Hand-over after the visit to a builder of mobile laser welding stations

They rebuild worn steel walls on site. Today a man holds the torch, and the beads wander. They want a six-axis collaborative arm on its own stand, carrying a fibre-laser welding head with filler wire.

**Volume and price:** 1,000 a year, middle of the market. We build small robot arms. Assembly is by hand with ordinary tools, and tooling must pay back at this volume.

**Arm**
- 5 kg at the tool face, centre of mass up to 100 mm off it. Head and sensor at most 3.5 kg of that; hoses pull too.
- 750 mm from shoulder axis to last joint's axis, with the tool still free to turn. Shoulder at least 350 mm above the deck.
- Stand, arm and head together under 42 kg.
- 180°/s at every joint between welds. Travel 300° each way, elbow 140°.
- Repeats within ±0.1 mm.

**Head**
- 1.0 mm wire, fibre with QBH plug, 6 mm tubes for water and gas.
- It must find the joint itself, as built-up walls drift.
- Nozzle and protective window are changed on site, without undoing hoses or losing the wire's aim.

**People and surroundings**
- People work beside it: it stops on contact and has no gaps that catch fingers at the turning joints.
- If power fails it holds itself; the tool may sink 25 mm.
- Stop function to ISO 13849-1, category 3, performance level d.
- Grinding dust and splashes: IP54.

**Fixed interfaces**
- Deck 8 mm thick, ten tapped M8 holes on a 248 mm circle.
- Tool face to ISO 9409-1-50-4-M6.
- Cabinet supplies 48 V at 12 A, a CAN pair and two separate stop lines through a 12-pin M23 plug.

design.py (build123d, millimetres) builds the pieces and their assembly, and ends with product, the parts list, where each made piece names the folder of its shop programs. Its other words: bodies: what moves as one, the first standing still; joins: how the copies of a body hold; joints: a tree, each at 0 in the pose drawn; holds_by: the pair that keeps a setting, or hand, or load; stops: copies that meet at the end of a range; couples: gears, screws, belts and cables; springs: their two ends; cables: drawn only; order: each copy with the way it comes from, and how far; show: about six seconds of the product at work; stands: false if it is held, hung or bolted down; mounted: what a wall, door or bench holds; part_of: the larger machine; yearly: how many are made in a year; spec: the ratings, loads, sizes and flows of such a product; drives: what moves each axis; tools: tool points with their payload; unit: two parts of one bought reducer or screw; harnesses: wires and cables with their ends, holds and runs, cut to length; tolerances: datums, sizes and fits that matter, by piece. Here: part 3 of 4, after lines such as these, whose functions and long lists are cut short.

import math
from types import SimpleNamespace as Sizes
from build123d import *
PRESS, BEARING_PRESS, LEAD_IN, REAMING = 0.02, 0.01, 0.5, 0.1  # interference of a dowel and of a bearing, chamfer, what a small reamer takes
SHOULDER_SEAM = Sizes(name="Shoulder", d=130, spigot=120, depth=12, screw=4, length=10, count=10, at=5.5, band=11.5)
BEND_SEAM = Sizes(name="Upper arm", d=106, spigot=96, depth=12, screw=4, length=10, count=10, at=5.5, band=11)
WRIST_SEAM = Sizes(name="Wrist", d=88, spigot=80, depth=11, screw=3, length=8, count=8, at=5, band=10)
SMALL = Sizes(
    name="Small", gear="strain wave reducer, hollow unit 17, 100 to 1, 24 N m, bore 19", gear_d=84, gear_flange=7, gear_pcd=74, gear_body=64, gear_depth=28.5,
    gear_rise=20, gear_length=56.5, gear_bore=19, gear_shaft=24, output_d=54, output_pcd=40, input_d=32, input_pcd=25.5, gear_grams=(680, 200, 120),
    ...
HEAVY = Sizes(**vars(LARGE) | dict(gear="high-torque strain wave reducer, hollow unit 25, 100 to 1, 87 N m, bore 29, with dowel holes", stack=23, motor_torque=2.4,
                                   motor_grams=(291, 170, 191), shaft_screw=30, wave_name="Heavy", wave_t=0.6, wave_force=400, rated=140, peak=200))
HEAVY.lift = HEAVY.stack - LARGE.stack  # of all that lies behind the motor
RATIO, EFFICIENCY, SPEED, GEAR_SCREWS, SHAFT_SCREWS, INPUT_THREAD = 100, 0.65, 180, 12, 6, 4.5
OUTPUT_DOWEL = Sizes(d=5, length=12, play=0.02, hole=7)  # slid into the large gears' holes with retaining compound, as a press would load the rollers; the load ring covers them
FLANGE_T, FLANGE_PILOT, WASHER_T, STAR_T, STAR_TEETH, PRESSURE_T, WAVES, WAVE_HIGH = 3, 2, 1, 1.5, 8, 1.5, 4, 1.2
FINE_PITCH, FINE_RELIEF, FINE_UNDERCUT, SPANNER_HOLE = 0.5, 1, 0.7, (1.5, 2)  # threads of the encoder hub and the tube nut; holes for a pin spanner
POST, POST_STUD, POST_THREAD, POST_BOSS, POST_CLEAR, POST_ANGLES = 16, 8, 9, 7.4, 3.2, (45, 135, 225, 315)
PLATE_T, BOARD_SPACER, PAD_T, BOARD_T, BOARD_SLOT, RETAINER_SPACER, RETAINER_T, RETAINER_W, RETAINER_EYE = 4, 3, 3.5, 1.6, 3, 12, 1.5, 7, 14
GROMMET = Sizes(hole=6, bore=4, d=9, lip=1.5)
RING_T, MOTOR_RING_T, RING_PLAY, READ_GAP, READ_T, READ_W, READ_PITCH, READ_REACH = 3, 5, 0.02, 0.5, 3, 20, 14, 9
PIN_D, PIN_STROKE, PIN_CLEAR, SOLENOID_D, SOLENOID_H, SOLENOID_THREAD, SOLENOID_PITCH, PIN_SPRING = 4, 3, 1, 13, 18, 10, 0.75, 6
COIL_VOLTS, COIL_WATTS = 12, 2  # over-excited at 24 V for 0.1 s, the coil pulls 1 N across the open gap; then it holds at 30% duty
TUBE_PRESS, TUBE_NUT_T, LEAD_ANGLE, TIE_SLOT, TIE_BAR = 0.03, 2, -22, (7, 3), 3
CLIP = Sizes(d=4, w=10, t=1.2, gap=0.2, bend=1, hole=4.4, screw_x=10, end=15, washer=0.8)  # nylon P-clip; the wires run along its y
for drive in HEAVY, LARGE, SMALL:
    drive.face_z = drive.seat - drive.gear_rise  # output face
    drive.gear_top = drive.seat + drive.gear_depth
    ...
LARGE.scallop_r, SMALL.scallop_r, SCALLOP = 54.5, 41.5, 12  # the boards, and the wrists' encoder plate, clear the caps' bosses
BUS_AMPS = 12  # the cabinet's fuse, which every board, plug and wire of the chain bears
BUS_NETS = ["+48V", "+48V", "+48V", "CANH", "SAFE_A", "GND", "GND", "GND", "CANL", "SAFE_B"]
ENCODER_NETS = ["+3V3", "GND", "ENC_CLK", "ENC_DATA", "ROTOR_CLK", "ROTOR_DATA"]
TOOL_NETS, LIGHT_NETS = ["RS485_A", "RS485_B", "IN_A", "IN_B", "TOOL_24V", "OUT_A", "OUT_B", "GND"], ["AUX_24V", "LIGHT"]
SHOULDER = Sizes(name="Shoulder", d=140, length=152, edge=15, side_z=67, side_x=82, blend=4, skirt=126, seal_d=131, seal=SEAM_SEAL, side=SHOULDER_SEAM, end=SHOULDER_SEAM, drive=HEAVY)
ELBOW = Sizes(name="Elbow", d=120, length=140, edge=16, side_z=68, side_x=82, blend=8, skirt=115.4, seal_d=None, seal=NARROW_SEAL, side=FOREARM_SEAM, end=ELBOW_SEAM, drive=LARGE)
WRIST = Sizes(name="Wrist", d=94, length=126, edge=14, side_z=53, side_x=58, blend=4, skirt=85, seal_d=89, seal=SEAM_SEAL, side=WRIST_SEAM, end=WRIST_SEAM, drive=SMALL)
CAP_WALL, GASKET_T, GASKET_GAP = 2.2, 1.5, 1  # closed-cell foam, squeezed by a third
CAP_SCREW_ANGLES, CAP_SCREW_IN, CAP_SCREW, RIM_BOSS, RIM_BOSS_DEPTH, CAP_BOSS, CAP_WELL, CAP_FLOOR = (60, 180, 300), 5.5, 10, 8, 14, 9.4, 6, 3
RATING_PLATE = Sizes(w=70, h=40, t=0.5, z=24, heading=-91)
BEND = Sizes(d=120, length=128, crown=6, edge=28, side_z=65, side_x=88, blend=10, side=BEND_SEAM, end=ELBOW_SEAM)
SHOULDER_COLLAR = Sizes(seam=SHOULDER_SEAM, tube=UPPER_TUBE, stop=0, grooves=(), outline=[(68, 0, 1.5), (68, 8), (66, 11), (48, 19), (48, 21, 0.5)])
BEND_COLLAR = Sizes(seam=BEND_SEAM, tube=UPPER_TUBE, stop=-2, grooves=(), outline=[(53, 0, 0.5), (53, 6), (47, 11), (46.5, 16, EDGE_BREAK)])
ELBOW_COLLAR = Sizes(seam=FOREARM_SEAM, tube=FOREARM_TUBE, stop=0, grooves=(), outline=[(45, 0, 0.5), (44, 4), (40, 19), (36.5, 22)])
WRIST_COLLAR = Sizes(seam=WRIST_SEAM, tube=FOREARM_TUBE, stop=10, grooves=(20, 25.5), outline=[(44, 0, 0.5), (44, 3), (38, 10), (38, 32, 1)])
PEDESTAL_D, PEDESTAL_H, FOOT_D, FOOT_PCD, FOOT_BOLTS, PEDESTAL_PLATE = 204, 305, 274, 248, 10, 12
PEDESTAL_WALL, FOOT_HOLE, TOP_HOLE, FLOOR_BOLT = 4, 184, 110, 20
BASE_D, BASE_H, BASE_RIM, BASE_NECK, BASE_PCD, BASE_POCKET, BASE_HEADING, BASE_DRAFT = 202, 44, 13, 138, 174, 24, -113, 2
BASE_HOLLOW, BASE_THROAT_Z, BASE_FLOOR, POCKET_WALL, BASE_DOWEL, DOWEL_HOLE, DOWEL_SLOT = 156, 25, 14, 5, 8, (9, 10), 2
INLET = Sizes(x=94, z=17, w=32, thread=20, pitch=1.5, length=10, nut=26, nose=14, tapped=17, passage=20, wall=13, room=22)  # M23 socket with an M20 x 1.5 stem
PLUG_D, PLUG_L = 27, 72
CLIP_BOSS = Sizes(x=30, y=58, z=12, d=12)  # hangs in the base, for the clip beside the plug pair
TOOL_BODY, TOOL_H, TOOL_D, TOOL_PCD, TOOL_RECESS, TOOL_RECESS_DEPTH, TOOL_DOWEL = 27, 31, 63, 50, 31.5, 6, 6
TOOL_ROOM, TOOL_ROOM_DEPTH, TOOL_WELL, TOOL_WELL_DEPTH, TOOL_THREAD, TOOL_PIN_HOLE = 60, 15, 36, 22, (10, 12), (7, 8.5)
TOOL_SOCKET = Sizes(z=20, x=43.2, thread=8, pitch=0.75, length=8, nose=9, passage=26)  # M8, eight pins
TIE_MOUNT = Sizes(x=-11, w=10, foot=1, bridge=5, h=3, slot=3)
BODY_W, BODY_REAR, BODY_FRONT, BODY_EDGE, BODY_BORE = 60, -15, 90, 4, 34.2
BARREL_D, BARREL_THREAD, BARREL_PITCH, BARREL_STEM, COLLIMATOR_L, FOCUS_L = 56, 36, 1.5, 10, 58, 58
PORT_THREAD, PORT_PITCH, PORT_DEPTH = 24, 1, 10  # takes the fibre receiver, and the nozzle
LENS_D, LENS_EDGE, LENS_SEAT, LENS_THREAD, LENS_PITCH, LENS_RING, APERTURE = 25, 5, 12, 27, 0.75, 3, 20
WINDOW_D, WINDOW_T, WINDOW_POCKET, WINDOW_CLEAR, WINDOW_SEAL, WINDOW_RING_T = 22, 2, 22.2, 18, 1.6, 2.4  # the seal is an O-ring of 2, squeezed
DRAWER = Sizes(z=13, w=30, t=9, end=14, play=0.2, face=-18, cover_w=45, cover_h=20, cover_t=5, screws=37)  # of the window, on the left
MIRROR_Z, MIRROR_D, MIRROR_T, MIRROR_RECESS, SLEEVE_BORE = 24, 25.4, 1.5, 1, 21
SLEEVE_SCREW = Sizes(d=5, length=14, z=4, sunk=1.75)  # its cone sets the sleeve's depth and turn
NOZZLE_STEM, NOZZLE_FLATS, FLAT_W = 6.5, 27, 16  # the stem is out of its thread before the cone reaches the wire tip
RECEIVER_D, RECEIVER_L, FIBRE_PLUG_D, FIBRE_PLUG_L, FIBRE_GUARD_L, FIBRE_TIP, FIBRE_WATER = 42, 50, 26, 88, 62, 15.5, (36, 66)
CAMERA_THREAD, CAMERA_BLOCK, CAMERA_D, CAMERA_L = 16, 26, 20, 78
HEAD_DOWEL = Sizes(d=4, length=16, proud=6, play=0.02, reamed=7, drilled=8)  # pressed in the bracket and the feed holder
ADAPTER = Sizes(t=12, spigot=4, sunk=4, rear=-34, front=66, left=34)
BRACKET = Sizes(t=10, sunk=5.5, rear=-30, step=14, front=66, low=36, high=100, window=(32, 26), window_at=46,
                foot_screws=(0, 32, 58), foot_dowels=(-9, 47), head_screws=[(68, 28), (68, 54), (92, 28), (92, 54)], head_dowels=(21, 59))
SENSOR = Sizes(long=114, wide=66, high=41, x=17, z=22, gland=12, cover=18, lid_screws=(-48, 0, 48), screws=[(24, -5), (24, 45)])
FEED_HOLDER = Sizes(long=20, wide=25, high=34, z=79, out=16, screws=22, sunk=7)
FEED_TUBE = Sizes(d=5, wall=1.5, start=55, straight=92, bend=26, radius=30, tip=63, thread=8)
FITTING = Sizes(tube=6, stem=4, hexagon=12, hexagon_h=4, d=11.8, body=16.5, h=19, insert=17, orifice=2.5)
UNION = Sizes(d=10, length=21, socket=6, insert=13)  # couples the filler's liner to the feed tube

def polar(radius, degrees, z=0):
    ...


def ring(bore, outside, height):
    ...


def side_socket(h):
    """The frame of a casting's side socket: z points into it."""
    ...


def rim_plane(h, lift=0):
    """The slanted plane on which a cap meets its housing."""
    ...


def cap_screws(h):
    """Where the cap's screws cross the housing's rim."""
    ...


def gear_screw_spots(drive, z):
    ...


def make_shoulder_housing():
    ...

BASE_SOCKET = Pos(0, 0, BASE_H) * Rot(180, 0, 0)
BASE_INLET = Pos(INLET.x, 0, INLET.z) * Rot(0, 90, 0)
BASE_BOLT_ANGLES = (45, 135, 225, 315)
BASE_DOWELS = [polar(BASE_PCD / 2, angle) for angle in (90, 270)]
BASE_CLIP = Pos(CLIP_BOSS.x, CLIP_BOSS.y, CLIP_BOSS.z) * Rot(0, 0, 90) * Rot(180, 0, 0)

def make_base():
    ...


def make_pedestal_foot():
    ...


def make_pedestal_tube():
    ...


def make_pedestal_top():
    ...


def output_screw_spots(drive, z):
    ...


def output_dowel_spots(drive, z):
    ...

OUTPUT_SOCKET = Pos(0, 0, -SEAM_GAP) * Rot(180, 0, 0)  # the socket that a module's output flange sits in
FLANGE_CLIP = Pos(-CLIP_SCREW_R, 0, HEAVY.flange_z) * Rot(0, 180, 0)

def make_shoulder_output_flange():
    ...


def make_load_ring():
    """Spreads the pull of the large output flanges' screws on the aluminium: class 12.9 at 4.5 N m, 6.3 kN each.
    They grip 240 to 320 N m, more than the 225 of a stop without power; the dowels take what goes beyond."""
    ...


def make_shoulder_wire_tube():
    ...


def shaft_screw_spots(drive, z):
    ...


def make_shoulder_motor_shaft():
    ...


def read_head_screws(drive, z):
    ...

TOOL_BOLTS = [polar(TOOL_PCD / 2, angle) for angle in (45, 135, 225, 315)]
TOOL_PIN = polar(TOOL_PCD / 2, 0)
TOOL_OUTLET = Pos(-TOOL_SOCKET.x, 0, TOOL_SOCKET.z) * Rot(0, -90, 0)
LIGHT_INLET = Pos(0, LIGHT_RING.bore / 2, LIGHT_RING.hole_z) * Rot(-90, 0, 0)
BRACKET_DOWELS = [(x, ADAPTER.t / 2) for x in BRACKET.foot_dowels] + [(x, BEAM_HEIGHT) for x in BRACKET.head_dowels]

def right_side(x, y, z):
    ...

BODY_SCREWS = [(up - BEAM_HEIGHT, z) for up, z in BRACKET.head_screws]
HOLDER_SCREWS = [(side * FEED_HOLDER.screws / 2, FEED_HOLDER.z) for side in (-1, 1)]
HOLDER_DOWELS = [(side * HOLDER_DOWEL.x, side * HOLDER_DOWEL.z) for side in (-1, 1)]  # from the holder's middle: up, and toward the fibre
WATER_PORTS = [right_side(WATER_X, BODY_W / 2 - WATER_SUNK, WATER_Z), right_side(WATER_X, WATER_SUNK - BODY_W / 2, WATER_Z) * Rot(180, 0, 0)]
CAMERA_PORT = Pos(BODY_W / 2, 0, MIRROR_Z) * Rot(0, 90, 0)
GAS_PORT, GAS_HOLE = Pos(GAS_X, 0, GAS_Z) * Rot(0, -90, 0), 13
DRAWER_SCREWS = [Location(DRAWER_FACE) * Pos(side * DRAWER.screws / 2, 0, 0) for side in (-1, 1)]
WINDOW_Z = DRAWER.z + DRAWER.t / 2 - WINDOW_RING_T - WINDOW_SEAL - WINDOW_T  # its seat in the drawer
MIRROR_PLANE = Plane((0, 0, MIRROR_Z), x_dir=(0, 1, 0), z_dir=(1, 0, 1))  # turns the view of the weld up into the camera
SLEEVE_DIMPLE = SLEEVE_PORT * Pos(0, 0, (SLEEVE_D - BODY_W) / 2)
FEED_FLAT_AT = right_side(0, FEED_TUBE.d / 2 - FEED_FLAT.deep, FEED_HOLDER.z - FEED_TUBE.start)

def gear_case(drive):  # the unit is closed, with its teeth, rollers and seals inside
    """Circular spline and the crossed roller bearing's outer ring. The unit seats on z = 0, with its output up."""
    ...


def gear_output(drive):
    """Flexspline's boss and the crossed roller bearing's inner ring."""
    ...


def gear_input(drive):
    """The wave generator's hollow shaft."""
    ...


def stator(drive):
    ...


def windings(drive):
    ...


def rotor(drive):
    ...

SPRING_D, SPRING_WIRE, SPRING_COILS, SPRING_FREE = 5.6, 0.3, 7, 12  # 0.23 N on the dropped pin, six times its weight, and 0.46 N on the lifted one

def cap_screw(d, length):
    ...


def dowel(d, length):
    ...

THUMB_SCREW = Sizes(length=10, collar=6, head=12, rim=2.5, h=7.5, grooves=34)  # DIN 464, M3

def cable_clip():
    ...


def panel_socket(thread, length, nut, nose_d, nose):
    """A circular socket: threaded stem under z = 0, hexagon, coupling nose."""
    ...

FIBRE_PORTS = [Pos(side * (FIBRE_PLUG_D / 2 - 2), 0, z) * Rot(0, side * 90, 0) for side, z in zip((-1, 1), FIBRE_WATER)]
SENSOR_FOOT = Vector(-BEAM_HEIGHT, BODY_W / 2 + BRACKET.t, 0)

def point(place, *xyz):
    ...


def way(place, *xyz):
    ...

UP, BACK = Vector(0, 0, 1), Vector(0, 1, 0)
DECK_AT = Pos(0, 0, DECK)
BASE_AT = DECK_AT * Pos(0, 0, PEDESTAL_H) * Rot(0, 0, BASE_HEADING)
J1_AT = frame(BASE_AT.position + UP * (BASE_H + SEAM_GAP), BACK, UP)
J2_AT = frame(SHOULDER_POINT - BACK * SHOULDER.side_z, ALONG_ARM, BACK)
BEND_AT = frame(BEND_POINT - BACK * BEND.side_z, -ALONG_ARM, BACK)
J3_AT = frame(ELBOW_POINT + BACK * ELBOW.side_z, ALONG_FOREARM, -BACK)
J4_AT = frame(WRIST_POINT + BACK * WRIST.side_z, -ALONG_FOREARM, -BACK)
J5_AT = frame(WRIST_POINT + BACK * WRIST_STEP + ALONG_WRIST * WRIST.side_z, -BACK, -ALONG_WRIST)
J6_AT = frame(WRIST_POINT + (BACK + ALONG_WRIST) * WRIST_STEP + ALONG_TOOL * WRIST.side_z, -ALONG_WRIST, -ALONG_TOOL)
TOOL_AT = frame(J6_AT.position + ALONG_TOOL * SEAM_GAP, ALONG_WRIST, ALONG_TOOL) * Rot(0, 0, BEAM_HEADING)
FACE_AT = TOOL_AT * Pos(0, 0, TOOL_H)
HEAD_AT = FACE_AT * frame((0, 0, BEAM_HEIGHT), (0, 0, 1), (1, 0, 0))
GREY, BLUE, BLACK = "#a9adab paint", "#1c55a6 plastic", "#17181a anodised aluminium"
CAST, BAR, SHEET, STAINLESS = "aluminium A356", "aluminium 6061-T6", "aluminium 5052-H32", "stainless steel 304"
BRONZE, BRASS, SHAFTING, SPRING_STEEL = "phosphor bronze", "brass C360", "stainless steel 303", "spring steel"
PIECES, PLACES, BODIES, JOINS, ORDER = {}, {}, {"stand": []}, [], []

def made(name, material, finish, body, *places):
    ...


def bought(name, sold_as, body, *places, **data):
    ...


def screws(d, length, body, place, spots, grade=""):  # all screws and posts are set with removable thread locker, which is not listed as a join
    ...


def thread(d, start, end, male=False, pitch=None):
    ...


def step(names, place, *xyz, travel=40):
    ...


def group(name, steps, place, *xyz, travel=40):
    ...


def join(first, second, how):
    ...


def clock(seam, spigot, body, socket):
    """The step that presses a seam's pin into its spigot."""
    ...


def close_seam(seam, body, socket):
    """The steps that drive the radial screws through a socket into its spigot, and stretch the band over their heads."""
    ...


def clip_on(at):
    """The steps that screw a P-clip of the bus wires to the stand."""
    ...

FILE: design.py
def module(name, h, at, body, output_body, socket):
    """One joint module. Its housing belongs to body; its output flange sits in the socket of output_body."""
    d, size, spin, pin_body, flip = h.drive, h.drive.name, f"{name} rotor", f"{name} brake pin", Rot(180, 0, 0)
    out, unit, behind = socket * OUTPUT_SOCKET.inverse(), Pos(0, 0, d.seat) * flip, Pos(0, 0, d.lift)
    motor = f"frameless torque motor {d.motor_d} x {d.stack}, bore {d.rotor_bore}, {d.motor_torque} N m, wound for {d.torque_constant} N m/A, axial leads"
    solenoid = (f"tubular solenoid {SOLENOID_D} x {SOLENOID_H}, {COIL_VOLTS} V {COIL_WATTS} W, twice the voltage at 25% duty, with sprung locking pin {PIN_D} and release knob, "
                f"stroke {PIN_STROKE}, free length of its spring {SPRING_FREE}, wire {SPRING_WIRE}, {SPRING_COILS} active coils")
    posts, steady = [polar(d.post_r, angle) for angle in POST_ANGLES], d.tube_bearing
    thin_bearing = f"thin section ball bearing {steady.bearing}-ZZ, {steady.journal} x {steady.bearing_d} x {steady.bearing_w}"
    pin_at, retainer_at = at * Pos(-d.pin_r, 0, d.plate_z), at * Pos(0, 0, d.retainer_z) * Rot(0, 0, POST_ANGLES[0])

    def level(z):
        return at * Pos(0, 0, z)

    def from_cap(names, travel=70):
        return step(names, at, 0, 0, 1, travel=travel)

    def from_output(names, travel=40):
        return step(names, at, 0, 0, -1, travel=travel)

    case = made(f"{h.name} housing", CAST, GREY, body, at)
    stack = bought(f"{h.name} stator", motor, body, at, material="laminated silicon steel", finish="steel", grams=d.motor_grams[0])
    coils = bought(f"{h.name} motor windings", motor, body, at, material="copper, potted", finish="copper", grams=d.motor_grams[1])
    magnets = bought(f"{h.name} rotor", motor, spin, at, material="steel ring with neodymium magnets", finish="nickel", grams=d.motor_grams[2])
    gear_ring = bought(f"{h.name} reducer case", d.gear, body, at * unit * Rot(0, 0, 180 / GEAR_SCREWS), material="alloy steel", finish="grey steel", grams=d.gear_grams[0])
    gear_out = bought(f"{h.name} reducer output bearing", d.gear, output_body, out * unit, material="bearing steel", finish="bright steel", grams=d.gear_grams[1],
                      threads=[thread(d.screw, s, s - UP * d.output_thread) for s in output_screw_spots(d, d.gear_rise)])
    gear_in = bought(f"{h.name} wave generator", d.gear, spin, at * unit, material="alloy steel", finish="bright steel", grams=d.gear_grams[2],
                     threads=[thread(3, s, s + UP * INPUT_THREAD) for s in shaft_screw_spots(d, d.seat - d.input_z)])
    shaft = made(f"{h.name} motor shaft", SHAFTING, "stainless steel", spin, at)
    flange = made(f"{h.name} output flange", BAR, "aluminium", output_body, out)
    load_ring = [made("Load ring", STAINLESS, "stainless steel", output_body, out * Pos(0, 0, d.flange_z - d.load_ring))] if d.load_ring else []
    dowels = bought("Output dowel", f"ISO2338 {OUTPUT_DOWEL.d}x{OUTPUT_DOWEL.length}", output_body,
                    *[out * Pos(s) for s in output_dowel_spots(d, d.face_z + OUTPUT_DOWEL.hole - OUTPUT_DOWEL.length)])
    tube = made(f"{h.name} wire tube", BAR, "aluminium", output_body, out)
    liner = bought(f"{size} edge bush", f"nylon cable bush for a hole of {d.tube_bore + 2}, bore {d.tube_bore}", output_body, out, material="PA6", finish="black plastic")
    slide = made(f"{h.name} slide ring", "PTFE", "#30383c plastic", output_body, out * Pos(0, 0, h.seal.top))
    cushion = made(f"{h.name} seam seal", "foam", "#30383c rubber", output_body, out * Pos(0, 0, h.seal.top - h.seal.t))
    rear = made(f"{size} bearing flange", BAR, "aluminium", body, at * behind)
    inner = bought(f"Bearing {d.bearing} inner ring", f"BEARING {d.bearing}", spin, level(d.bearing_z))
    outer = bought(f"Bearing {d.bearing} outer ring", f"BEARING {d.bearing}", body, level(d.bearing_z))
    washer = made(f"{size} friction washer", BRONZE, "bronze", spin, level(d.star_z - WASHER_T))
    star = made(f"{size} brake star", SPRING_STEEL, "blackened steel", f"{name} brake star", level(d.star_z))
    pressure = made(f"{size} pressure washer", BRONZE, "bronze", spin, level(d.star_z + STAR_T))
    wave = bought(f"{d.wave_name} wave washer", f"wave spring washer {d.journal} x {d.washer_d} x {d.wave_t}, {WAVES} waves, {d.wave_force} N", spin,
                  level(d.wave_z - d.wave_preload), material="spring steel", finish="bright steel", flexible=True)
    hub = made(f"{size} encoder hub", BRASS, "brass", spin, at * behind)
    fast_ring = bought(f"{size} motor encoder ring", f"magnetic encoder ring {d.motor_ring}, axial, absolute 17 bit", spin, at * behind, material="steel", finish="blackened steel")
    slow_ring = bought(f"{size} output encoder ring", f"magnetic encoder ring {d.output_ring} on a hub, bore {steady.journal}, axial, absolute 19 bit", output_body, out * behind,
                       material="steel", finish="blackened steel")
    tube_inner = bought(f"Bearing {steady.bearing} inner ring", thin_bearing, output_body, out * Pos(0, 0, d.plate_z), material="bearing steel", finish="steel")
    tube_outer = bought(f"Bearing {steady.bearing} outer ring", thin_bearing, body, level(d.plate_z), material="bearing steel", finish="steel")
    nut = bought(f"{size} tube nut", f"thin lock nut M{steady.journal}x{FINE_PITCH}, hexagon {d.tube_nut}, {TUBE_NUT_T} thick", output_body, out * Pos(0, 0, d.tube_nut_z),
                 material="brass", finish="nickel", threads=[thread(steady.journal, (0, 0, 0), (0, 0, TUBE_NUT_T), pitch=FINE_PITCH)])
    standoffs = bought("Post", f"male-female hexagon standoff M3 x {POST} + {POST_STUD}", body, *[level(d.plate_z - POST) * Pos(p) for p in posts], material="brass", finish="brass",
                       threads=[thread(3, (0, 0, 0), (0, 0, -POST_STUD), male=True), thread(3, (0, 0, POST), (0, 0, POST - POST_THREAD))])
    plate = made(f"{size} encoder plate", SHEET, "aluminium", body, level(d.plate_z))
    reader = bought(f"{size} encoder read head",
                    f"dual absolute magnetic encoder read head for rings {d.output_ring} and {d.motor_ring}, gap 0.2 to 0.8, 3.3 V, two BiSS-C ports, with non-volatile turn counter",
                    body, at * behind, material="epoxy on an aluminium carrier", finish="green plastic", grams=3,
                    threads=[thread(2, s, s - UP * READ_T) for s in read_head_screws(d, d.plate_z - d.lift)])
    pad = bought(f"{size} thermal pad", f"self-adhesive silicone thermal pad {d.pad.wide} x {d.pad.long} x {PAD_T}, 6 W/m K", body, level(d.board_z) * Pos(d.pad.x, d.pad.y),
                 material="silicone", finish="#8fa3b5 rubber")  # leads the bridges' heat into the encoder plate, and by the posts into the housing
    coil = bought("Brake solenoid", solenoid, body, pin_at, material="steel", finish="zinc steel", grams=14,
                  threads=[thread(SOLENOID_THREAD, (0, 0, PLATE_T), (0, 0, 0), male=True, pitch=SOLENOID_PITCH)])
    pin = bought(f"{size} brake pin", solenoid, pin_body, pin_at, material="hardened steel", finish="steel", grams=4)
    spring = bought("Brake spring", solenoid, body, pin_at * Pos(0, 0, -PIN_SPRING), material="spring steel", finish="steel", grams=0.1, flexible=True)
    board = made(f"{size} drive board", "FR4", "green", body, level(d.board_z))
    low = bought("Board spacer", f"aluminium round spacer M3 x {BOARD_SPACER}, plain, outside 6", body, *[level(d.board_z - BOARD_SPACER) * Pos(p) for p in posts],
                 material="aluminium", finish="aluminium")
    high = bought("Retainer spacer", f"aluminium round spacer M3 x {RETAINER_SPACER}, plain, outside 6", body, *[level(d.board_z + BOARD_T) * Pos(p) for p in posts[::2]],
                  material="aluminium", finish="aluminium")
    retainer = made(f"{size} retaining plate", SHEET, "aluminium", body, retainer_at)
    eye = bought("Grommet", f"rubber grommet for a {GROMMET.hole} mm hole, {GROMMET.hole} x {GROMMET.bore}, {RETAINER_T} mm panel", body, retainer_at * Pos(0, 0, RETAINER_T),
                 material="rubber", finish="black rubber")
    seal = made(f"{h.name} gasket", "foam", "#3a4048 rubber", body, at * Location(rim_plane(h, (GASKET_GAP - GASKET_T) / 2)))
    lid = made(f"{h.name} cap", "PC-ABS", BLUE, body, at)
    sleeves = made("Cap sleeve", BRASS, "brass", body, *[at * Pos(spot) for spot in cap_screws(h)])

    for first, second in (stack, case), (magnets, shaft), (dowels, gear_out), (liner, flange), (outer, rear), (fast_ring, hub), (pad, plate):
        join(first, second, "glue")
    for first, second in (inner, shaft), (tube, flange):
        join(first, second, "press")

    build = [
        {"put": case}, from_output(stack + coils, 80),
        *group(f"{name} gear", [
            {"put": gear_ring + gear_out + gear_in},
            *group(f"{name} shaft", [{"put": shaft}, from_cap(magnets)], at, 0, 0, 1),
            from_cap(screws(3, d.shaft_screw, spin, at, shaft_screw_spots(d, d.hub_top)))], at, 0, 0, -1, travel=100),
        from_output(screws(d.screw, d.gear_screw, body, at, [Pos(s) * flip for s in gear_screw_spots(d, d.seat - d.gear_flange)])),
        *[from_output(names) for names in (dowels, slide, cushion) if names],
        *group(f"{name} output", [
            {"put": flange}, clock(h.end, flange, output_body, socket), from_cap(tube), from_output(liner)], at, 0, 0, -1, travel=120),
        *map(from_output, load_ring),
        from_output(screws(d.screw, d.output_screw, output_body, out, [Pos(s) * flip for s in output_screw_spots(d, d.flange_z - d.load_ring)], "12.9")),
        *map(from_cap, (rear, standoffs, inner + outer, washer, star, pressure, wave)),
        *group(f"{name} encoder hub", [{"put": hub}, from_cap(fast_ring)], at, 0, 0, 1, travel=70),
        from_cap(slow_ring),
        *group(f"{name} encoder plate", [
            {"put": plate}, from_output(reader), from_cap(screws(2, 8, body, at, read_head_screws(d, d.plate_z + PLATE_T))),
            from_cap(coil + pin + spring)], at, 0, 0, 1, travel=70),
        *map(from_cap, (tube_inner + tube_outer, nut, pad, low, board, screws(3, 16, body, level(d.board_z + BOARD_T), posts[1::2]), high, retainer,
                        screws(3, 30, body, level(d.retainer_z + RETAINER_T), posts[::2]), eye))]
    close = [from_cap(seal), from_cap(lid), from_cap(sleeves), from_cap(screws(3, CAP_SCREW, body, level(GASKET_GAP + CAP_FLOOR), cap_screws(h)))]
    return Sizes(name=name, housing=h, drive=d, at=at, body=body, output_body=output_body, build=build, close=close, pin_at=pin_at, case=case[0],
                 stator=stack[0], windings=coils[0], rotor=magnets[0], gear_in=gear_in[0], gear_out=gear_out[0], solenoid=coil[0], pin=pin[0], spring=spring[0],
                 plate=plate[0], reader=reader[0], board=board[0], grommet=eye[0], star=star[0], pressure=pressure[0])


def shoulder_pair():
    """The first two modules are joined on the bench, where a straight driver reaches all round their seam, and go onto the base as one."""
    foot, side = BASE_AT * BASE_SOCKET, J1_AT * side_socket(SHOULDER)
    first, second = module("J1", SHOULDER, J1_AT, "shoulder", "stand", foot), module("J2", SHOULDER, J2_AT, "upper arm", "shoulder", side)
    bench = [*first.build, *clip_on(foot * OUTPUT_SOCKET.inverse() * FLANGE_CLIP), *group("J2", second.build, J2_AT, 0, 0, 1), *close_seam(SHOULDER_SEAM, "shoulder", side)]
    ORDER.extend([*group("J1", bench, J1_AT, 0, 0, 1), *close_seam(SHOULDER_SEAM, "stand", foot)])
    return first, second


def stand_on(name, h, at, body, output_body, socket):
    """A module that comes with its output flange into the socket before it."""
    m = module(name, h, at, body, output_body, socket)
    ORDER.extend([*group(name, m.build, at, 0, 0, 1), *close_seam(h.end, output_body, socket)])
    return m


def hang_on(name, at, body, output_body, socket):
    """A wrist module, whose side socket goes over the spigot before it."""
    m = module(name, WRIST, at, body, output_body, socket)
    ORDER.extend([*group(name, m.build, at, -1, 0, 0), *close_seam(WRIST_SEAM, body, at * side_socket(WRIST))])
    return m


def link(name, body, near, near_socket, far, far_socket):
    """A tube with a collar bonded on each end; near and far are (name, collar)."""
    start, end = near_socket * Rot(180, 0, 0), far_socket * Rot(180, 0, 0)
    tube = made(f"{name} tube", BAR, GREY, body, start * Pos(0, 0, near[1].stop))
    collars = made(near[0], BAR, GREY, body, start), made(far[0], BAR, GREY, body, end)
    pins = clock(near[1].seam, collars[0], body, near_socket), clock(far[1].seam, collars[1], body, far_socket)
    join(tube, collars[0] + collars[1], "glue")  # in a jig, which clocks the collars by their pins' holes
    ORDER.extend([*group(name, [{"put": tube}, step(collars[0], start, 0, 0, -1), step(collars[1], start, 0, 0, 1), *pins], start, 0, 0, 1),
                  *close_seam(near[1].seam, body, near_socket)])


def pedestal():
    foot = made("Pedestal foot", STAINLESS, "polished stainless steel", "stand", DECK_AT)
    tube = made("Pedestal tube", STAINLESS, "polished stainless steel", "stand", DECK_AT * Pos(0, 0, PEDESTAL_PLATE))
    top = made("Pedestal top", STAINLESS, "polished stainless steel", "stand", BASE_AT * Pos(0, 0, -PEDESTAL_PLATE))
    bolts = bought("Floor bolt", f"ISO4762 M8x{FLOOR_BOLT}", "stand", *[DECK_AT * Pos(polar(FOOT_PCD / 2, k * 360 / FOOT_BOLTS, PEDESTAL_PLATE)) for k in range(FOOT_BOLTS)],
                   hosted=True)
    pins = bought("Base dowel", f"ISO2338 {BASE_DOWEL}x20", "stand", *[BASE_AT * Pos(spot - UP * PEDESTAL_PLATE) for spot in BASE_DOWELS])
    join(tube, foot + top, "weld")  # TIG, dressed and polished
    join(pins, top, "press")
    base = made("Base", CAST, GREY, "stand", BASE_AT)
    socket = bought("Base socket", "M23 panel socket, 12 pins, M20 x 1.5 stem", "stand", BASE_AT * BASE_INLET, material="brass", finish="nickel", grams=45,
                    threads=[thread(INLET.thread, (0, 0, 0), (0, 0, -INLET.length), male=True, pitch=INLET.pitch), thread(23, (0, 0, 3), (0, 0, INLET.nose), male=True, pitch=1)])
    ORDER.extend([{"put": foot}, *[step(names, DECK_AT, 0, 0, 1, travel=60) for names in (tube, top, bolts, pins)],
                  *group("base", [{"put": base}, step(socket, BASE_AT, 1, 0, 0), *clip_on(BASE_AT * BASE_CLIP)], DECK_AT, 0, 0, 1, travel=60),
                  step(screws(8, 25, "stand", BASE_AT, [polar(BASE_PCD / 2, angle, BASE_FLOOR) for angle in BASE_BOLT_ANGLES]), DECK_AT, 0, 0, 1, travel=60)])
    return foot + bolts

def tool_flange():
    """The socket is screwed in first, while its leads hang free and turn with it."""
    flange = made("Tool flange", BAR, "aluminium", "tool", TOOL_AT)
    socket = bought("Tool socket", "M8 panel socket, 8 pins, potted, with flexible leads 300 long", "tool", TOOL_AT * TOOL_OUTLET, material="brass", finish="nickel", grams=7,
                    threads=[thread(TOOL_SOCKET.thread, (0, 0, 0), (0, 0, -TOOL_SOCKET.length), male=True, pitch=TOOL_SOCKET.pitch),
                             thread(8, (0, 0, 3), (0, 0, TOOL_SOCKET.nose), male=True, pitch=1)])
    cover = bought("Socket cap", "screw cap for an M8 socket", "tool", TOOL_AT * TOOL_OUTLET, material="PA6", finish="black plastic",
                   threads=[thread(8, (0, 0, 4), (0, 0, TOOL_SOCKET.nose), pitch=1)])
    mount = bought("Tie mount", f"self-adhesive cable tie mount {TIE_MOUNT.w} x {TIE_MOUNT.w}", "tool", TOOL_AT * Pos(TIE_MOUNT.x, 0, TOOL_WELL_DEPTH), material="PA6", finish="white plastic")
    light = bought("Status light", "self-adhesive LED strip in opal silicone, 4 x 2, green, 24 V 1.5 W", "tool", TOOL_AT, material="silicone", finish="#a8f5cc plastic")
    join(light + mount, flange, "glue")
    bench = [{"put": flange}, step(socket, TOOL_AT, -1, 0, 0), step(cover, TOOL_AT, -1, 0, 0), step(mount, TOOL_AT, 0, 0, -1), {"put": light, "in_place": "wound"}]
    ORDER.extend([*group("tool flange", bench, TOOL_AT, 0, 0, 1), *close_seam(WRIST_SEAM, "tool", TOOL_AT)])


REAR_AT, FRONT_AT = HEAD_AT * Pos(0, 0, BODY_REAR) * Rot(180, 0, 0), HEAD_AT * Pos(0, 0, BODY_FRONT)
NOZZLE_AT, FIBRE_AT = FRONT_AT * Pos(0, 0, FOCUS_L), REAR_AT * Pos(0, 0, COLLIMATOR_L + RECEIVER_L)
CAMERA_AT = HEAD_AT * Pos(BODY_W / 2 + CAMERA_BLOCK / 2 - 1, 0, MIRROR_Z + CAMERA_BLOCK / 2)
SENSOR_AT = HEAD_AT * Pos(SENSOR_FOOT)
FEED_AT = HEAD_AT * Pos(0, BODY_W / 2 + FEED_HOLDER.out, FEED_TUBE.start)
TIP_AT = FEED_AT * Pos(0, -FEED_TUBE.radius, FEED_TUBE.straight) * Rot(FEED_TUBE.bend, 0, 0) * Pos(0, FEED_TUBE.radius, FEED_TUBE.tip)
FITTINGS = [*[FIBRE_AT * port for port in FIBRE_PORTS], *[HEAD_AT * port for port in WATER_PORTS], FRONT_AT * GAS_PORT]


def lens_cell(name, at, focus):
    seat, glass = at * Pos(0, 0, LENS_SEAT - BARREL_STEM) * Rot(180, 0, 0), {"material": "glass", "finish": "clear"}
    return group(name, [
        {"put": made(f"{name} barrel", BAR, "anodised aluminium", "tool", at)},
        step(bought(f"{name} lens", f"fused silica lens {LENS_D}, f {focus}, coated for 1064 nm", "tool", seat, **glass), seat, 0, 0, 1),
        step(bought("Lens ring", f"lens retaining ring M{LENS_THREAD} x {LENS_PITCH}", "tool", seat * Pos(0, 0, LENS_EDGE), material="aluminium", finish=BLACK,
                    threads=[thread(LENS_THREAD, (0, 0, LENS_RING), (0, 0, 0), male=True, pitch=LENS_PITCH)]), seat, 0, 0, 1)], at, 0, 0, 1)


def welding_head():
    side, bracket_at = BODY_W / 2 + BRACKET.t - BRACKET.sunk, FACE_AT * Pos(0, -BODY_W / 2, 0) * Rot(90, 0, 0)
    holder_at, window_at = HEAD_AT * right_side(0, BODY_W / 2, FEED_HOLDER.z), FRONT_AT * Pos(0, 0, WINDOW_Z)
    camera, coupling = "coaxial process camera with adjustable mirror elbow, 12 V", "QBH bayonet fibre coupling, receiver and water-cooled plug"
    plate = made("Adapter plate", BAR, BLACK, "tool", FACE_AT)
    pin = bought("Tool dowel", f"ISO2338 {TOOL_DOWEL}x12", "tool", FACE_AT * Pos(TOOL_PIN - UP * 5))
    body = made("Head body", BAR, "#5c5f58 anodised aluminium", "tool", HEAD_AT)
    sleeve = made("Mirror sleeve", BAR, BLACK, "tool", HEAD_AT)
    mirror_ = bought("Beam splitter", f"dichroic mirror {MIRROR_D}, elliptical, 45 degrees", "tool", HEAD_AT * Location(MIRROR_PLANE.offset(-MIRROR_RECESS)), material="glass", finish="clear")
    lock = bought("Sleeve screw", f"cone point set screw ISO 4027, M{SLEEVE_SCREW.d} x {SLEEVE_SCREW.length}", "tool",
                  HEAD_AT * SLEEVE_DIMPLE * Pos(0, 0, SLEEVE_SCREW.length - SLEEVE_SCREW.sunk), material="steel", finish="blackened steel",
                  threads=[thread(SLEEVE_SCREW.d, (0, 0, 0), (0, 0, SLEEVE_SCREW.sunk - SLEEVE_SCREW.length), male=True)])
    bracket = made("Head bracket", BAR, BLACK, "tool", bracket_at)
    dowel_pin = f"ISO2338 {HEAD_DOWEL.d}x{HEAD_DOWEL.length}"
    dowels = bought("Head dowel", dowel_pin, "tool", *[bracket_at * Pos(x, y, -HEAD_DOWEL.proud) for x, y in BRACKET_DOWELS])
    receiver = bought("Fibre receiver", coupling, "tool", REAR_AT * Pos(0, 0, COLLIMATOR_L), material="aluminium", finish=BLACK, grams=150,
                      threads=[thread(PORT_THREAD, (0, 0, 0), (0, 0, -8), male=True, pitch=PORT_PITCH)])
    plug = bought("Fibre plug", coupling, "tool", FIBRE_AT, material="stainless steel", finish="stainless steel", grams=250,
                  threads=[thread(5, port.position, (port * Pos(0, 0, -5)).position) for port in FIBRE_PORTS])
    push_in = "push-in pneumatic fitting M5, 6 mm tube, straight, 10 bar"  # in the water lines, the grade for water of the same sizes
    fittings = bought("Hose fitting", push_in, "tool", *FITTINGS, material="brass", finish="nickel", grams=10.8, threads=[thread(5, (0, 0, 0), (0, 0, -FITTING.stem), male=True)])
    collars = bought("Release collar", push_in, "tool", *FITTINGS, material="acetal (POM)", finish="black plastic", grams=0.26)
    plumbing = [step([fitting, collar], at, 0, 0, 1) for fitting, collar, at in zip(fittings, collars, FITTINGS)]
    union = bought("Feed union", f"push-in fitting with inside thread M{FEED_TUBE.d}, for {FEED_TUBE.d} mm tube", "tool", FEED_AT, material="brass", finish="nickel", grams=9,
                   threads=[thread(FEED_TUBE.d, (0, 0, UNION.socket), (0, 0, 0))])
    holder = made("Feed holder", BAR, "aluminium", "tool", holder_at)
    holder_dowels = bought("Head dowel", dowel_pin, "tool", *[holder_at * Pos(x, y, -HEAD_DOWEL.proud) for x, y in HOLDER_DOWELS])
    thumb_screws = bought("Thumb screw", f"knurled thumb screw M3 x {THUMB_SCREW.length}, with collar, head {THUMB_SCREW.head} x {THUMB_SCREW.h}", "tool",
                          *[FRONT_AT * spot * Pos(0, 0, DRAWER.cover_t) for spot in DRAWER_SCREWS], material=SHAFTING, finish="stainless steel", grams=3.7,
                          threads=[thread(3, (0, 0, 0), (0, 0, -THUMB_SCREW.length), male=True)])
    join(holder_dowels, holder, "press")
    join(pin, plate, "press")
    join(dowels, bracket, "press")
    join(sleeve, mirror_, "glue")
    ORDER.extend([
        *group("adapter", [{"put": plate}, step(pin, FACE_AT, 0, 0, -1)], FACE_AT, 0, 0, 1),
        step(screws(6, 16, "tool", FACE_AT * Pos(0, 0, ADAPTER.t - ADAPTER.sunk), TOOL_BOLTS), FACE_AT, 0, 0, 1),
        *group("bracket", [{"put": bracket}, step(dowels, bracket_at, 0, 0, -1)], bracket_at, 0, 0, 1),
        step(screws(5, 14, "tool", bracket_at, [(x, ADAPTER.t / 2, BRACKET.t - BRACKET.sunk) for x in BRACKET.foot_screws]), bracket_at, 0, 0, 1),
        step(bought("Seam sensor", "laser line seam sensor with slanted view, 24 V, stand-off 190, field 50", "tool", SENSOR_AT, material="aluminium", finish=BLACK, grams=480,
                    threads=[thread(4, (x, 0, z), (x, 8, z)) for x, z in SENSOR.screws]), bracket_at, 0, 0, 1),
        step(screws(4, 16, "tool", bracket_at, [Pos(z, x, 0) * Rot(180, 0, 0) for x, z in SENSOR.screws]), bracket_at, 0, 0, -1),
        *group("head", [
            {"put": body},
            *group("mirror", [{"put": sleeve}, step(mirror_, HEAD_AT * Location(MIRROR_PLANE), 0, 0, 1)], REAR_AT, 0, 0, 1, travel=70),
            step(lock, HEAD_AT, 0, -1, 0),
            *lens_cell("Collimator", REAR_AT, 70), *lens_cell("Focus", FRONT_AT, 160),
            step(bought("Camera elbow", camera, "tool", HEAD_AT * CAMERA_PORT, material="aluminium", finish=BLACK, grams=35,
                        threads=[thread(CAMERA_THREAD, (0, 0, 0), (0, 0, -8), male=True, pitch=1)])
                 + bought("Camera", camera, "tool", CAMERA_AT, material="brass", finish="brass", grams=70), HEAD_AT, 1, 0, 0),
            *plumbing[2:]], HEAD_AT, 0, -1, 0, travel=70),
        step(screws(5, 14, "tool", HEAD_AT, [right_side(x, side, z) for x, z in BODY_SCREWS]), bracket_at, 0, 0, 1),
        *group("feed", [{"put": holder}, step(holder_dowels, holder_at, 0, 0, -1),
                        step(made("Feed tube", STAINLESS, "stainless steel", "tool", FEED_AT), HEAD_AT, 0, 0, 1),
                        step(union, HEAD_AT, 0, 0, -1),
                        step(made("Wire tip", "copper", "copper", "tool", TIP_AT), TIP_AT, 0, 0, 1),
                        step(bought("Set screw", "ISO4026 M4x6", "tool", holder_at * Pos(0, 0, FEED_HOLDER.out + FEED_FLAT_AT.position.Y + 6)), holder_at, 0, 0, 1)],
               holder_at, 0, 0, 1),
        step(screws(4, 25, "tool", HEAD_AT, [right_side(x, BODY_W / 2 + FEED_HOLDER.wide - FEED_HOLDER.sunk, z) for x, z in HOLDER_SCREWS]), holder_at, 0, 0, 1),
        # The wear parts go in last, past the wire feed, as they do when they are changed.
        {"put": made("Nozzle", "copper", "copper", "tool", NOZZLE_AT), "path": [way(HEAD_AT, 0, 0, NOZZLE_STEM + LEAD_IN), way(HEAD_AT, 0, -BODY_W, 0)]},
        *group("window", [
            {"put": made("Window drawer", BAR, BLACK, "tool", FRONT_AT)},
            step(bought("Window", f"fused silica protective window {WINDOW_D} x {WINDOW_T}", "tool", window_at, material="glass", finish="clear"), HEAD_AT, 0, 0, 1),
            step(bought("Window seal", f"ORING {WINDOW_CLEAR}x2", "tool", window_at * Pos(0, 0, WINDOW_T + WINDOW_SEAL / 2)), HEAD_AT, 0, 0, 1),
            step(made("Window ring", "PTFE", "white plastic", "tool", window_at), HEAD_AT, 0, 0, 1)], HEAD_AT, 0, -1, 0, travel=50),
        step(thumb_screws, HEAD_AT, 0, -1, 0),
        *group("fibre", [{"put": receiver + plug}, *plumbing[:2]], FIBRE_AT, 0, 0, 1, travel=60)])


MOUNTED = pedestal()
J1, J2 = shoulder_pair()
link("Upper arm", "upper arm", ("Shoulder collar", SHOULDER_COLLAR), J2_AT * side_socket(SHOULDER), ("Bend collar", BEND_COLLAR), BEND_AT * side_socket(BEND))
ORDER.append(step(made("Elbow bend", CAST, GREY, "upper arm", BEND_AT), BEND_AT, -1, 0, 0))
ORDER.extend(close_seam(BEND_SEAM, "upper arm", BEND_AT * side_socket(BEND)))
J3 = stand_on("J3", ELBOW, J3_AT, "forearm", "upper arm", BEND_AT)
link("Forearm", "forearm", ("Elbow collar", ELBOW_COLLAR), J3_AT * side_socket(ELBOW), ("Wrist collar", WRIST_COLLAR), J4_AT * side_socket(WRIST))
J4 = hang_on("J4", J4_AT, "forearm", "wrist 1", J5_AT * side_socket(WRIST))
J5 = hang_on("J5", J5_AT, "wrist 1", "wrist 2", J6_AT * side_socket(WRIST))
J6 = hang_on("J6", J6_AT, "wrist 2", "tool", TOOL_AT)
MODULES = [J1, J2, J3, J4, J5, J6]
tool_flange()
ORDER.extend(closing for m in MODULES for closing in m.close)
RATING_AT = Pos(J1_AT.position + UP * RATING_PLATE.z) * Rot(0, 0, RATING_PLATE.heading)
ORDER.append(step(made("Rating plate", SHEET, "#e4e6e4 paint", "shoulder", RATING_AT * Rot(0, 0, -math.degrees(RATING_PLATE.w / SHOULDER.d))), RATING_AT, 1, 0, 0))
join(["Rating plate-1"], [J1.case], "glue")
welding_head()
ORDER.append(step(bought("Base plug", "M23 cable plug, 12 pins", "stand", BASE_AT * BASE_INLET, material="brass", finish="nickel", grams=110,
                         threads=[thread(23, (0, 0, 5), (0, 0, INLET.nose), pitch=1)]), BASE_AT, 1, 0, 0))

# ================================================================ wiring
# Supply rails
#   48 V, 12 A     cabinet, through its 12 A electronic fuse, to the base socket, and on from board to board (J1 and J2 of each) on three wires a pole
#   24 V, 0.4 A    step-down converter U2 of each board, fed by SAFE_A: brake solenoid and the 12 V of the gate drivers
#   3.3 V, 0.5 A   step-down converter U3 of each board: controller, CAN transceiver, current amplifiers and encoders
#   24 V, 0.75 A   step-down converter U6 of the small boards: the status light and, through the resettable fuse F1, the tool socket
# In each of the six modules
#   motor          three half bridges, socket J3, the motor's own leads: 14 A in base and shoulder, 9 in the elbow, 4 in the wrists; 21, 15 and 9 for seconds.
#                  The controller's comparators block the bridges at over-current.
#   brake          switch Q1, socket J5, the solenoid's leads: 0.33 A to lift the pin, one joint after the other, and 0.1 A to hold it.
#                  The motor first backs the star off the pin. The spring sets the pin when the current fails.
#   encoders       rotor and output track, both absolute, socket J4, the read head's lead. The rotor's commutates the motor from power-up, by an offset
#                  stored on the bench; the output's turn counter keeps the axis within one turn each way.
# The stop button is on the cabinet's pendant. It blocks the laser and has the motors stop the arm; 0.3 s later the safety relay opens SAFE_A and SAFE_B,
# each 48 V behind a 1 A fuse. Either one alone drops all six pins and takes the torque off: SAFE_A by the supply of brake and gate drivers, SAFE_B by
# shutting the buffer U8 in their signals. Each joint reads back both lines, 24 V, 12 V, the buffer and the brake switch, and reports them over CAN.
# Before each release the cabinet opens each line alone, and lets the arm run only if all six joints report that cut-off, so a short to 48 V is found.
# Switch SW1 ends the CAN pair on the last board. Mains, earth and the braking resistor, which stays on the arm's side of the contactors, are in the cabinet;
# the cable's screen bonds the base to it. The tool socket has an RS-485 line of its own, and the status light a switch of its own.
# The seam sensor has a cable of its own to the cabinet, and feeds the camera.
BUS_COLOURS = {"+48V": "red", "GND": "black", "CANH": "yellow", "CANL": "green", "SAFE_A": "orange", "SAFE_B": "violet"}
COLOURS = ["white", "brown", "green", "yellow", "grey", "pink", "blue", "red"]
TWISTED_WITH, LAY = {"CANH": "CANL", "CANL": "CANH", "RS485_A": "RS485_B", "RS485_B": "RS485_A"}, 15
LEAD_LENGTHS = {"Large": (90, 65, 20), "Small": (80, 55, 16)}  # motor, encoders, brake
TAIL_LENGTHS = {"Large": (45, 52), "Small": (40, 50)}  # from the grommet to its plug, from the tie to its plug
ALIKE = "the two bus sockets have the same pins, and the other plugs differ in size"
LEAD_GAP, LOOP_RISE = 3, 23  # wires pass this far outside the encoder plate, and loop this high over the board


def own_leads(copy, place, at, out, row, pitch, by="lead"):
    return {"on": copy, "by": by, "at": point(place, *at), "out": way(place, *out), "row": way(place, *row), "pitch": pitch}


def module_leads(m):
    """The motor's leads leave its end winding along the axis, well inside the stator's seat, and go ahead of it into the housing."""
    d, notch = m.drive, m.at * Rot(0, 0, LEAD_ANGLE)
    rim, top = d.plate_r + LEAD_GAP, d.board_z + LOOP_RISE
    gauge, amps = "AWG22" if d is SMALL else "AWG16", round(d.rated / RATIO / EFFICIENCY / d.torque_constant, 1)
    leads = [
        ("motor", "J3", own_leads(m.windings, notch, (d.lead_r, 0, d.stack_top + d.winding), (0, 0, 1), (0, 1, 0), d.lead_pitch),
         [point(notch, rim, 0, d.plate_z), point(notch, rim, 0, top - 4), point(notch, rim - 5, 0, top + 2)], "UVW", f"{gauge} silicone", amps),
        ("encoder", "J4", own_leads(m.reader, m.at, (0, d.motor_ring / 2 + READ_REACH, d.plate_z - 2), (0, 1, 0), (1, 0, 0), 1.25),
         [point(m.at, 0, rim, d.plate_z), point(m.at, 0, rim, top - 12), point(m.at, 0, rim - 5, top - 8)], ENCODER_NETS, "AWG28 PTFE", 0.1),
        ("brake", "J5", own_leads(m.solenoid, m.pin_at, (0, SOLENOID_D / 2, PLATE_T + SOLENOID_H - 2), (0, 1, 0), (1, 0, 0), 2),
         [], ["+24V", "BRAKE"], "AWG26 silicone", 0.1)]
    return [{"name": f"{m.name} {name} lead", "after": m.board, "ends": {"unit": unit, "board": {"board": m.board, "ref": ref, "fitted_in_place": name == "motor"}},
             "runs": [["unit", length, *route, "board"]],
             "wires": [[net, f"unit.{k + 1}", f"board.{k + 1}", f"{wire} {COLOURS[k]}", load] for k, net in enumerate(nets)]}
            for (name, ref, unit, route, nets, wire, load), length in zip(leads, LEAD_LENGTHS[d.name])]


def by_tube(m, ref="J1"):
    """From a plug over to the grommet, and down the wire tube to the output side: the end, its hold, the run and the points beyond."""
    d, (x, y) = m.drive, m.drive.sockets[ref]
    hold = {"by": m.grommet, "at": point(m.at, 0, 0, d.retainer_z + RETAINER_T / 2), "along": way(m.at, 0, 0, 1)}
    return Sizes(end={"board": m.board, "ref": ref, "fitted_in_place": True, "keyed": ALIKE}, holds={f"{m.name} grommet": hold},
                 run=[TAIL_LENGTHS[d.name][0], point(m.at, x / 2, y / 2, d.board_z + LOOP_RISE + 2), f"{m.name} grommet"],
                 beyond=[point(m.at, 0, 0, d.plate_z), point(m.at, 0, 0, d.flange_z - LEAD_GAP)])


def by_side(m):
    """From a plug down past the board's flat to a tie on the encoder plate, and into the side branch."""
    d = m.drive
    hold = {"tie": m.plate, "at": point(m.at, d.plate_r + LEAD_GAP, 0, d.plate_z + PLATE_T / 2), "along": way(m.at, 0, 1, -1),
            "after": m.solenoid}  # it is threaded while the plate is on the bench
    return Sizes(end={"board": m.board, "ref": "J2", "keyed": ALIKE}, holds={f"{m.name} tie": hold},
                 run=[TAIL_LENGTHS[d.name][1], point(m.at, d.plate_r - 2, 1, d.board_z + LOOP_RISE + 1), f"{m.name} tie"], beyond=[])


def bus_amps(net):
    return BUS_AMPS / BUS_NETS.count(net) if net in ("+48V", "GND") else 0.5 if net == "SAFE_A" else 0.05


def conductors(nets, first, second, colours, amps):
    """From pin to like pin. The two data wires are twisted together from plug to plug, with no jacket: a joint's whole turn changes their lay by about a tenth."""
    pairing = {net: f", twisted pair with {other}, lay {LAY}" for net, other in TWISTED_WITH.items()}
    return [[net, f"{first}.{pin}", f"{second}.{pin}", f"AWG{22 if load > 1 else 26} PTFE flex {colour}{pairing.get(net, '')}", load]
            for pin, (net, colour, load) in enumerate(zip(nets, colours, amps), 1)]


def in_clip(number, sense):
    at = PLACES["Cable clip"][number - 1]
    return {"by": f"Cable clip-{number}", "at": point(at, 0, 0, CLIP.d / 2 + CLIP.t), "along": way(at, 0, sense, 0), "after": f"Cable clip-{number}"}


def bus(name, joined, first, length, route, second, cover=None, **holds):
    """Fine-stranded wires and the CAN pair lie loose in the wire tube, where each takes the joint's twist by itself. They are threaded, pinned and tested
    on the bench, so a module comes with its tail, which is plugged into its neighbour once the two are joined."""
    bench = [hold["by"] for side in (first, second) for label, hold in side.holds.items() if label.endswith("grommet")]
    ends = {end: side.end if side.end.get("fitted_in_place") else {"after": joined} | side.end for end, side in (("from", first), ("to", second))}
    middle = {"via": [next(iter(first.holds), "from"), length, *first.beyond, *route, *second.beyond[::-1], next(iter(second.holds), "to")]}
    return {"name": name, "after": next(iter(bench), joined), "ends": ends, "holds": first.holds | holds | second.holds,
            "runs": [middle | ({"cover": cover} if cover else {}), *[[end, *side.run] for end, side in (("from", first), ("to", second)) if side.run]],
            "wires": conductors(BUS_NETS, "from", "to", map(BUS_COLOURS.get, BUS_NETS), map(bus_amps, BUS_NETS))}


INLET_PINS = Sizes(end=own_leads("Base socket-1", BASE_AT, (INLET.x - INLET.length, 0, INLET.z), (-1, 0, 0), (0, 1, 0), 1.4), holds={}, run=[], beyond=[])
# This plug pair lets the first joint come off the base. It lies between two screwed clips that both stand still, so the joint's twist never reaches it.
COUPLING = {"by": "Nano-Fit 2x5", "at": point(BASE_AT, 0, CLIP_BOSS.y - CLIP.screw_x, 9), "row": way(BASE_AT, 0, 1, 0)}
FIXED_HALF = Sizes(end=COUPLING | {"out": way(BASE_AT, 1, 0, 0), "mates": "Base bus.from", "after": "@J1"}, holds={"base clip": in_clip(1, -1)}, run=[24, "base clip"], beyond=[])
FREE_HALF = Sizes(end=COUPLING | {"out": way(BASE_AT, -1, 0, 0), "mates": "Base lead.to"}, holds={"flange clip": in_clip(2, -1)},
                  run=[100, point(BASE_AT, -35, 52, 7), point(BASE_AT, -52, 34, 10), "flange clip"], beyond=[])
TOOL_LEAD = by_tube(J6, "J6")
LIGHT_PLUG = {"by": "PicoBlade 2", "at": point(TOOL_AT, 9, 0, TOOL_WELL_DEPTH - 2.5), "row": way(TOOL_AT, 1, 0, 0), "fitted_in_place": True}
LIGHT_WIRES = [(net, f"AWG26 PTFE flex {colour}") for net, colour in zip(LIGHT_NETS, ("orange", "black"))]
TOOL_WIRES = conductors(TOOL_NETS, "board", "socket", COLOURS, [0.6] * len(TOOL_NETS))
HARNESSES = [
    *[lead for m in MODULES for lead in module_leads(m)],
    bus("Base lead", "Base socket-1", INLET_PINS, 85, [point(BASE_AT, 62, 4, 15), point(BASE_AT, 48, 36, 10)], FIXED_HALF),
    bus("Base bus", "@J1", FREE_HALF, 222, [point(BASE_AT, -32, -20, 20), point(BASE_AT, -10, -10, 14)], by_tube(J1)),
    bus("Shoulder bus", "@J2", by_side(J1), 216, [point(J1.at, 52, 20, 76), point(J1.at, 52, 8, 64)], by_tube(J2)),
    bus("Upper arm bus", "@J3", by_side(J2), 538, [point(J2.at, SHOULDER.side_x, 0, SHOULDER.side_z), point(BEND_AT, 40, 0, BEND.side_z)], by_tube(J3), "braid"),
    bus("Forearm bus", "@J4", by_side(J3), 276, [point(J3.at, ELBOW.side_x, 0, ELBOW.side_z), "collar", 75], by_side(J4), "braid",
        collar={"by": "tape", "on": "Wrist collar-1", "at": point(J4.at, WRIST.side_x + 5, 28.5, WRIST.side_z), "along": way(J4.at, 1, 0, 0), "after": "@Forearm"}),
    bus("Wrist 1 bus", "@J5", by_tube(J4), 189, [point(J5.at, 39, 18, 62)], by_side(J5)),
    bus("Wrist 2 bus", "@J6", by_tube(J5), 189, [point(J6.at, 39, 18, 62)], by_side(J6)),
    {"name": "Light lead", "after": "Status light-1",
     "ends": {"light": own_leads("Status light-1", TOOL_AT * LIGHT_INLET, (0, 0, 0), (0, 0, -1), (1, 0, 0), 0.9),
              "plug": LIGHT_PLUG | {"out": way(TOOL_AT, 0, 1, 0), "mates": "Tool lead.light", "body": "tool"}},
     "runs": [["light", 46, "plug"]],
     "wires": [[net, f"light.{k + 1}", f"plug.{k + 1}", wire, 0.06] for k, (net, wire) in enumerate(LIGHT_WIRES)]},
    {"name": "Tool lead", "after": "Status light-1",  # the socket's own leads, and two wires to the light's plug
     "holds": {"J6 grommet": TOOL_LEAD.holds["J6 grommet"] | {"after": "@tool flange"},
               "tie": {"tie": "Tie mount-1", "at": point(TOOL_AT, TIE_MOUNT.x, 0, TOOL_WELL_DEPTH - TIE_MOUNT.h - 1.7), "along": way(TOOL_AT, 1, 0, 0)}},
     "ends": {"board": TOOL_LEAD.end | {"after": "@tool flange"},
              "socket": own_leads("Tool socket-1", TOOL_AT * TOOL_OUTLET, (0, 0, -TOOL_SOCKET.length), (0, 0, -1), (0, 1, 0), 0.7),
              "light": LIGHT_PLUG | {"out": way(TOOL_AT, 0, -1, 0), "mates": "Light lead.plug", "body": "tool"}},
     "runs": [["board", *TOOL_LEAD.run, 139, *TOOL_LEAD.beyond, "tie", 25, "socket"],
              ["light", 48, point(TOOL_AT, -2, -15, TOOL_ROOM_DEPTH + 2), point(TOOL_AT, -15, -7, TOOL_ROOM_DEPTH), "tie"]],
     "wires": [*TOOL_WIRES, *[[net, f"board.{len(TOOL_NETS) + k + 1}", f"light.{k + 1}", wire, 0.06] for k, (net, wire) in enumerate(LIGHT_WIRES)]]},
    {"name": "Cabinet cable",
     "ends": {"base": {"on": "Base socket-1", "drawn": "Base plug-1", "by": "M23 12", "at": point(BASE_AT * BASE_INLET, 0, 0, PLUG_L), "out": way(BASE_AT, 1, 0, 0)},
              "cabinet": {"by": "open", "at": point(DECK_AT, -120, 260, 8), "out": [-0.2, -1, 0]}},
     "runs": [["base", 715, [-130, -205, 295], [-145, -100, 215], [-130, 40, 120], "cabinet"]],
     "cables": [{"kind": "6x0.75 + 4x0.25 screened robot cable, signals in twisted pairs", "d": 12, "from": "base", "to": "cabinet",
                 "cores": [[net, str(k + 1), str(k + 1), f"{BUS_COLOURS[net]} {0.75 if bus_amps(net) > 1 else 0.25} mm2", bus_amps(net)] for k, net in enumerate(BUS_NETS)]}]},
    {"name": "Camera cable",
     "ends": {"camera": own_leads("Camera-1", CAMERA_AT, (0, 0, CAMERA_L), (0, 0, 1), (1, 0, 0), 1),
              "sensor": {"on": "Seam sensor-1", "by": "SMA", "at": point(SENSOR_AT, SENSOR.x + SENSOR.high / 2, 28, SENSOR.z + 45), "out": way(HEAD_AT, 1, 0, 0)}},
     "runs": [["camera", 165, point(HEAD_AT, 40, 35, 135), point(HEAD_AT, 20, 68, 90), "sensor"]],
     "cables": [{"kind": "coax", "d": 2.5, "from": "camera", "to": "sensor", "amps": 0.2}]}]


def outlet(place, z=FITTING.h):
    return ["tool", point(place, 0, 0, z), way(place, 0, 0, 1)]


def slack(at, heading):
    """A point of a line that hangs free: the upper part goes with the head."""
    return ["tool" if at[2] > PEDESTAL_H else "stand", point(DECK_AT, *at), list(heading)]


def site_line(d, finish, *through):
    return {"d": d, "finish": finish, "through": list(through)}


# The lines of the station's laser, chiller, gas bottle and feeder hang from the head to the platform
BACKWARD = Rot(180, 0, 0)
WATER_FEED, WATER_RETURN = slack((556, -108, 335), (-5, -4, -7)), slack((548, -100, 335), (-4, -5, -8))  # where the chiller's hoses are coupled
HOSE_COUPLER = [slack((646, -48, 450), (-3, -4, -9)), slack((637, -60, 423), (-3, -4, -9))]  # on the fibre plug's own tail
SITE_LINES = [
    # laser fibre
    site_line(9, "yellow plastic", outlet(FIBRE_AT, FIBRE_PLUG_L + FIBRE_GUARD_L), slack((525, -200, 400), (-4, -6, -7)), slack((410, -310, 80), (-2, -2, -9)),
              slack((340, -370, 4.5), (-1, -1, 0))),
    # cooling water of the fibre plug
    site_line(6, "clear", outlet(FITTINGS[0]), HOSE_COUPLER[0]),
    site_line(12, "black plastic", *HOSE_COUPLER),
    site_line(6, "clear", HOSE_COUPLER[1], WATER_FEED),
    site_line(6, "clear", outlet(FITTINGS[1]), slack((615, -30, 520), (-3, -2, -9)), WATER_RETURN),
    site_line(7, "blue plastic", WATER_FEED, slack((465, -192, 195), (-6, -2, -7)), slack((90, -183, 3.5), (-1, 0, 0))),
    site_line(7, "blue plastic", WATER_RETURN, slack((460, -184, 195), (-6, -2, -7)), slack((90, -175, 3.5), (-1, 0, 0))),
    # cooling water of the head
    site_line(6, "clear", outlet(FITTINGS[2]), slack((790, 20, 455), (-8, -6, -1)), slack((590, -120, 365), (-8, -2, -5)), slack((140, -160, 138), (-9, 0, -4)),
              slack((-150, -150, 3), (-1, 0, 0))),
    site_line(6, "clear", outlet(FITTINGS[3]), slack((640, 70, 450), (-4, -9, -1)), slack((520, -90, 350), (-7, -4, -5)), slack((65, -160, 183), (-9, 0, -3)),
              slack((-170, -140, 3), (-1, 0, 0))),
    # shielding gas
    site_line(6, "clear", outlet(FITTINGS[4]), slack((830, 120, 365), (-4, -9, 0)), slack((650, -100, 330), (-6, -3, -7)), slack((480, -210, 3), (-1, -1, 0))),
    # liner of the filler
    site_line(5, "black plastic", outlet(FEED_AT * BACKWARD, UNION.length - UNION.insert), slack((770, -40, 420), (-4, -7, -6)), slack((570, -150, 240), (-8, -2, -6)),
              slack((220, -250, 2.5), (-3, -1, 0))),
    # seam sensor
    site_line(4, "black rubber", outlet(SENSOR_AT * Pos(SENSOR.x, SENSOR.wide / 2, SENSOR.z - SENSOR.long / 2) * BACKWARD, SENSOR.gland),
              slack((705, -95, 365), (-6, -5, -6)), slack((565, -140, 250), (-8, -2, -6)), slack((215, -235, 2), (-3, -1, 0)))]


# ================================================================ the arm
def copies(name, piece):
    return [place * piece for place in PLACES[name]]


if __name__ == "__main__":
    assembly = Compound(children=[
        *copies("Pedestal foot", make_pedestal_foot()),  # Pedestal foot
        *copies("Pedestal tube", make_pedestal_tube()),  # Pedestal tube
        *copies("Pedestal top", make_pedestal_top()),  # Pedestal top
        *copies("Floor bolt", cap_screw(8, FLOOR_BOLT)),  # Floor bolt
        *copies("Base dowel", dowel(BASE_DOWEL, 20)),  # Base dowel
        *copies("Base", make_base()),  # Base
        *copies("Screw M8x25", cap_screw(8, 25)),  # Screw M8x25
        *copies("Base socket", panel_socket(INLET.thread, INLET.length, INLET.nut, 23, INLET.nose)),  # Base socket
        *copies("Cable clip", cable_clip()),  # Cable clip
        *copies("Clip washer", ring(4.3, 9, CLIP.washer)),  # Clip washer
        *copies("Screw M4x10", cap_screw(4, 10)),  # Screw M4x10
        *copies("Shoulder housing", make_shoulder_housing()),  # Shoulder housing
        *copies("Shoulder stator", stator(HEAVY)),  # Shoulder stator
        *copies("Shoulder motor windings", windings(HEAVY)),  # Shoulder motor windings
        *copies("Shoulder rotor", rotor(HEAVY)),  # Shoulder rotor
        *copies("Shoulder reducer case", gear_case(HEAVY)),  # Shoulder reducer case

        *copies("Shoulder reducer output bearing", gear_output(HEAVY)),  # Shoulder reducer output bearing
        *copies("Shoulder wave generator", gear_input(HEAVY)),  # Shoulder wave generator
        *copies("Shoulder motor shaft", make_shoulder_motor_shaft()),  # Shoulder motor shaft
        *copies("Shoulder output flange", make_shoulder_output_flange()),  # Shoulder output flange
        *copies("Output dowel", dowel(OUTPUT_DOWEL.d, OUTPUT_DOWEL.length)),  # Output dowel
        *copies("Load ring", make_load_ring()),  # Load ring
        *copies("Shoulder wire tube", make_shoulder_wire_tube()),  # Shoulder wire tube
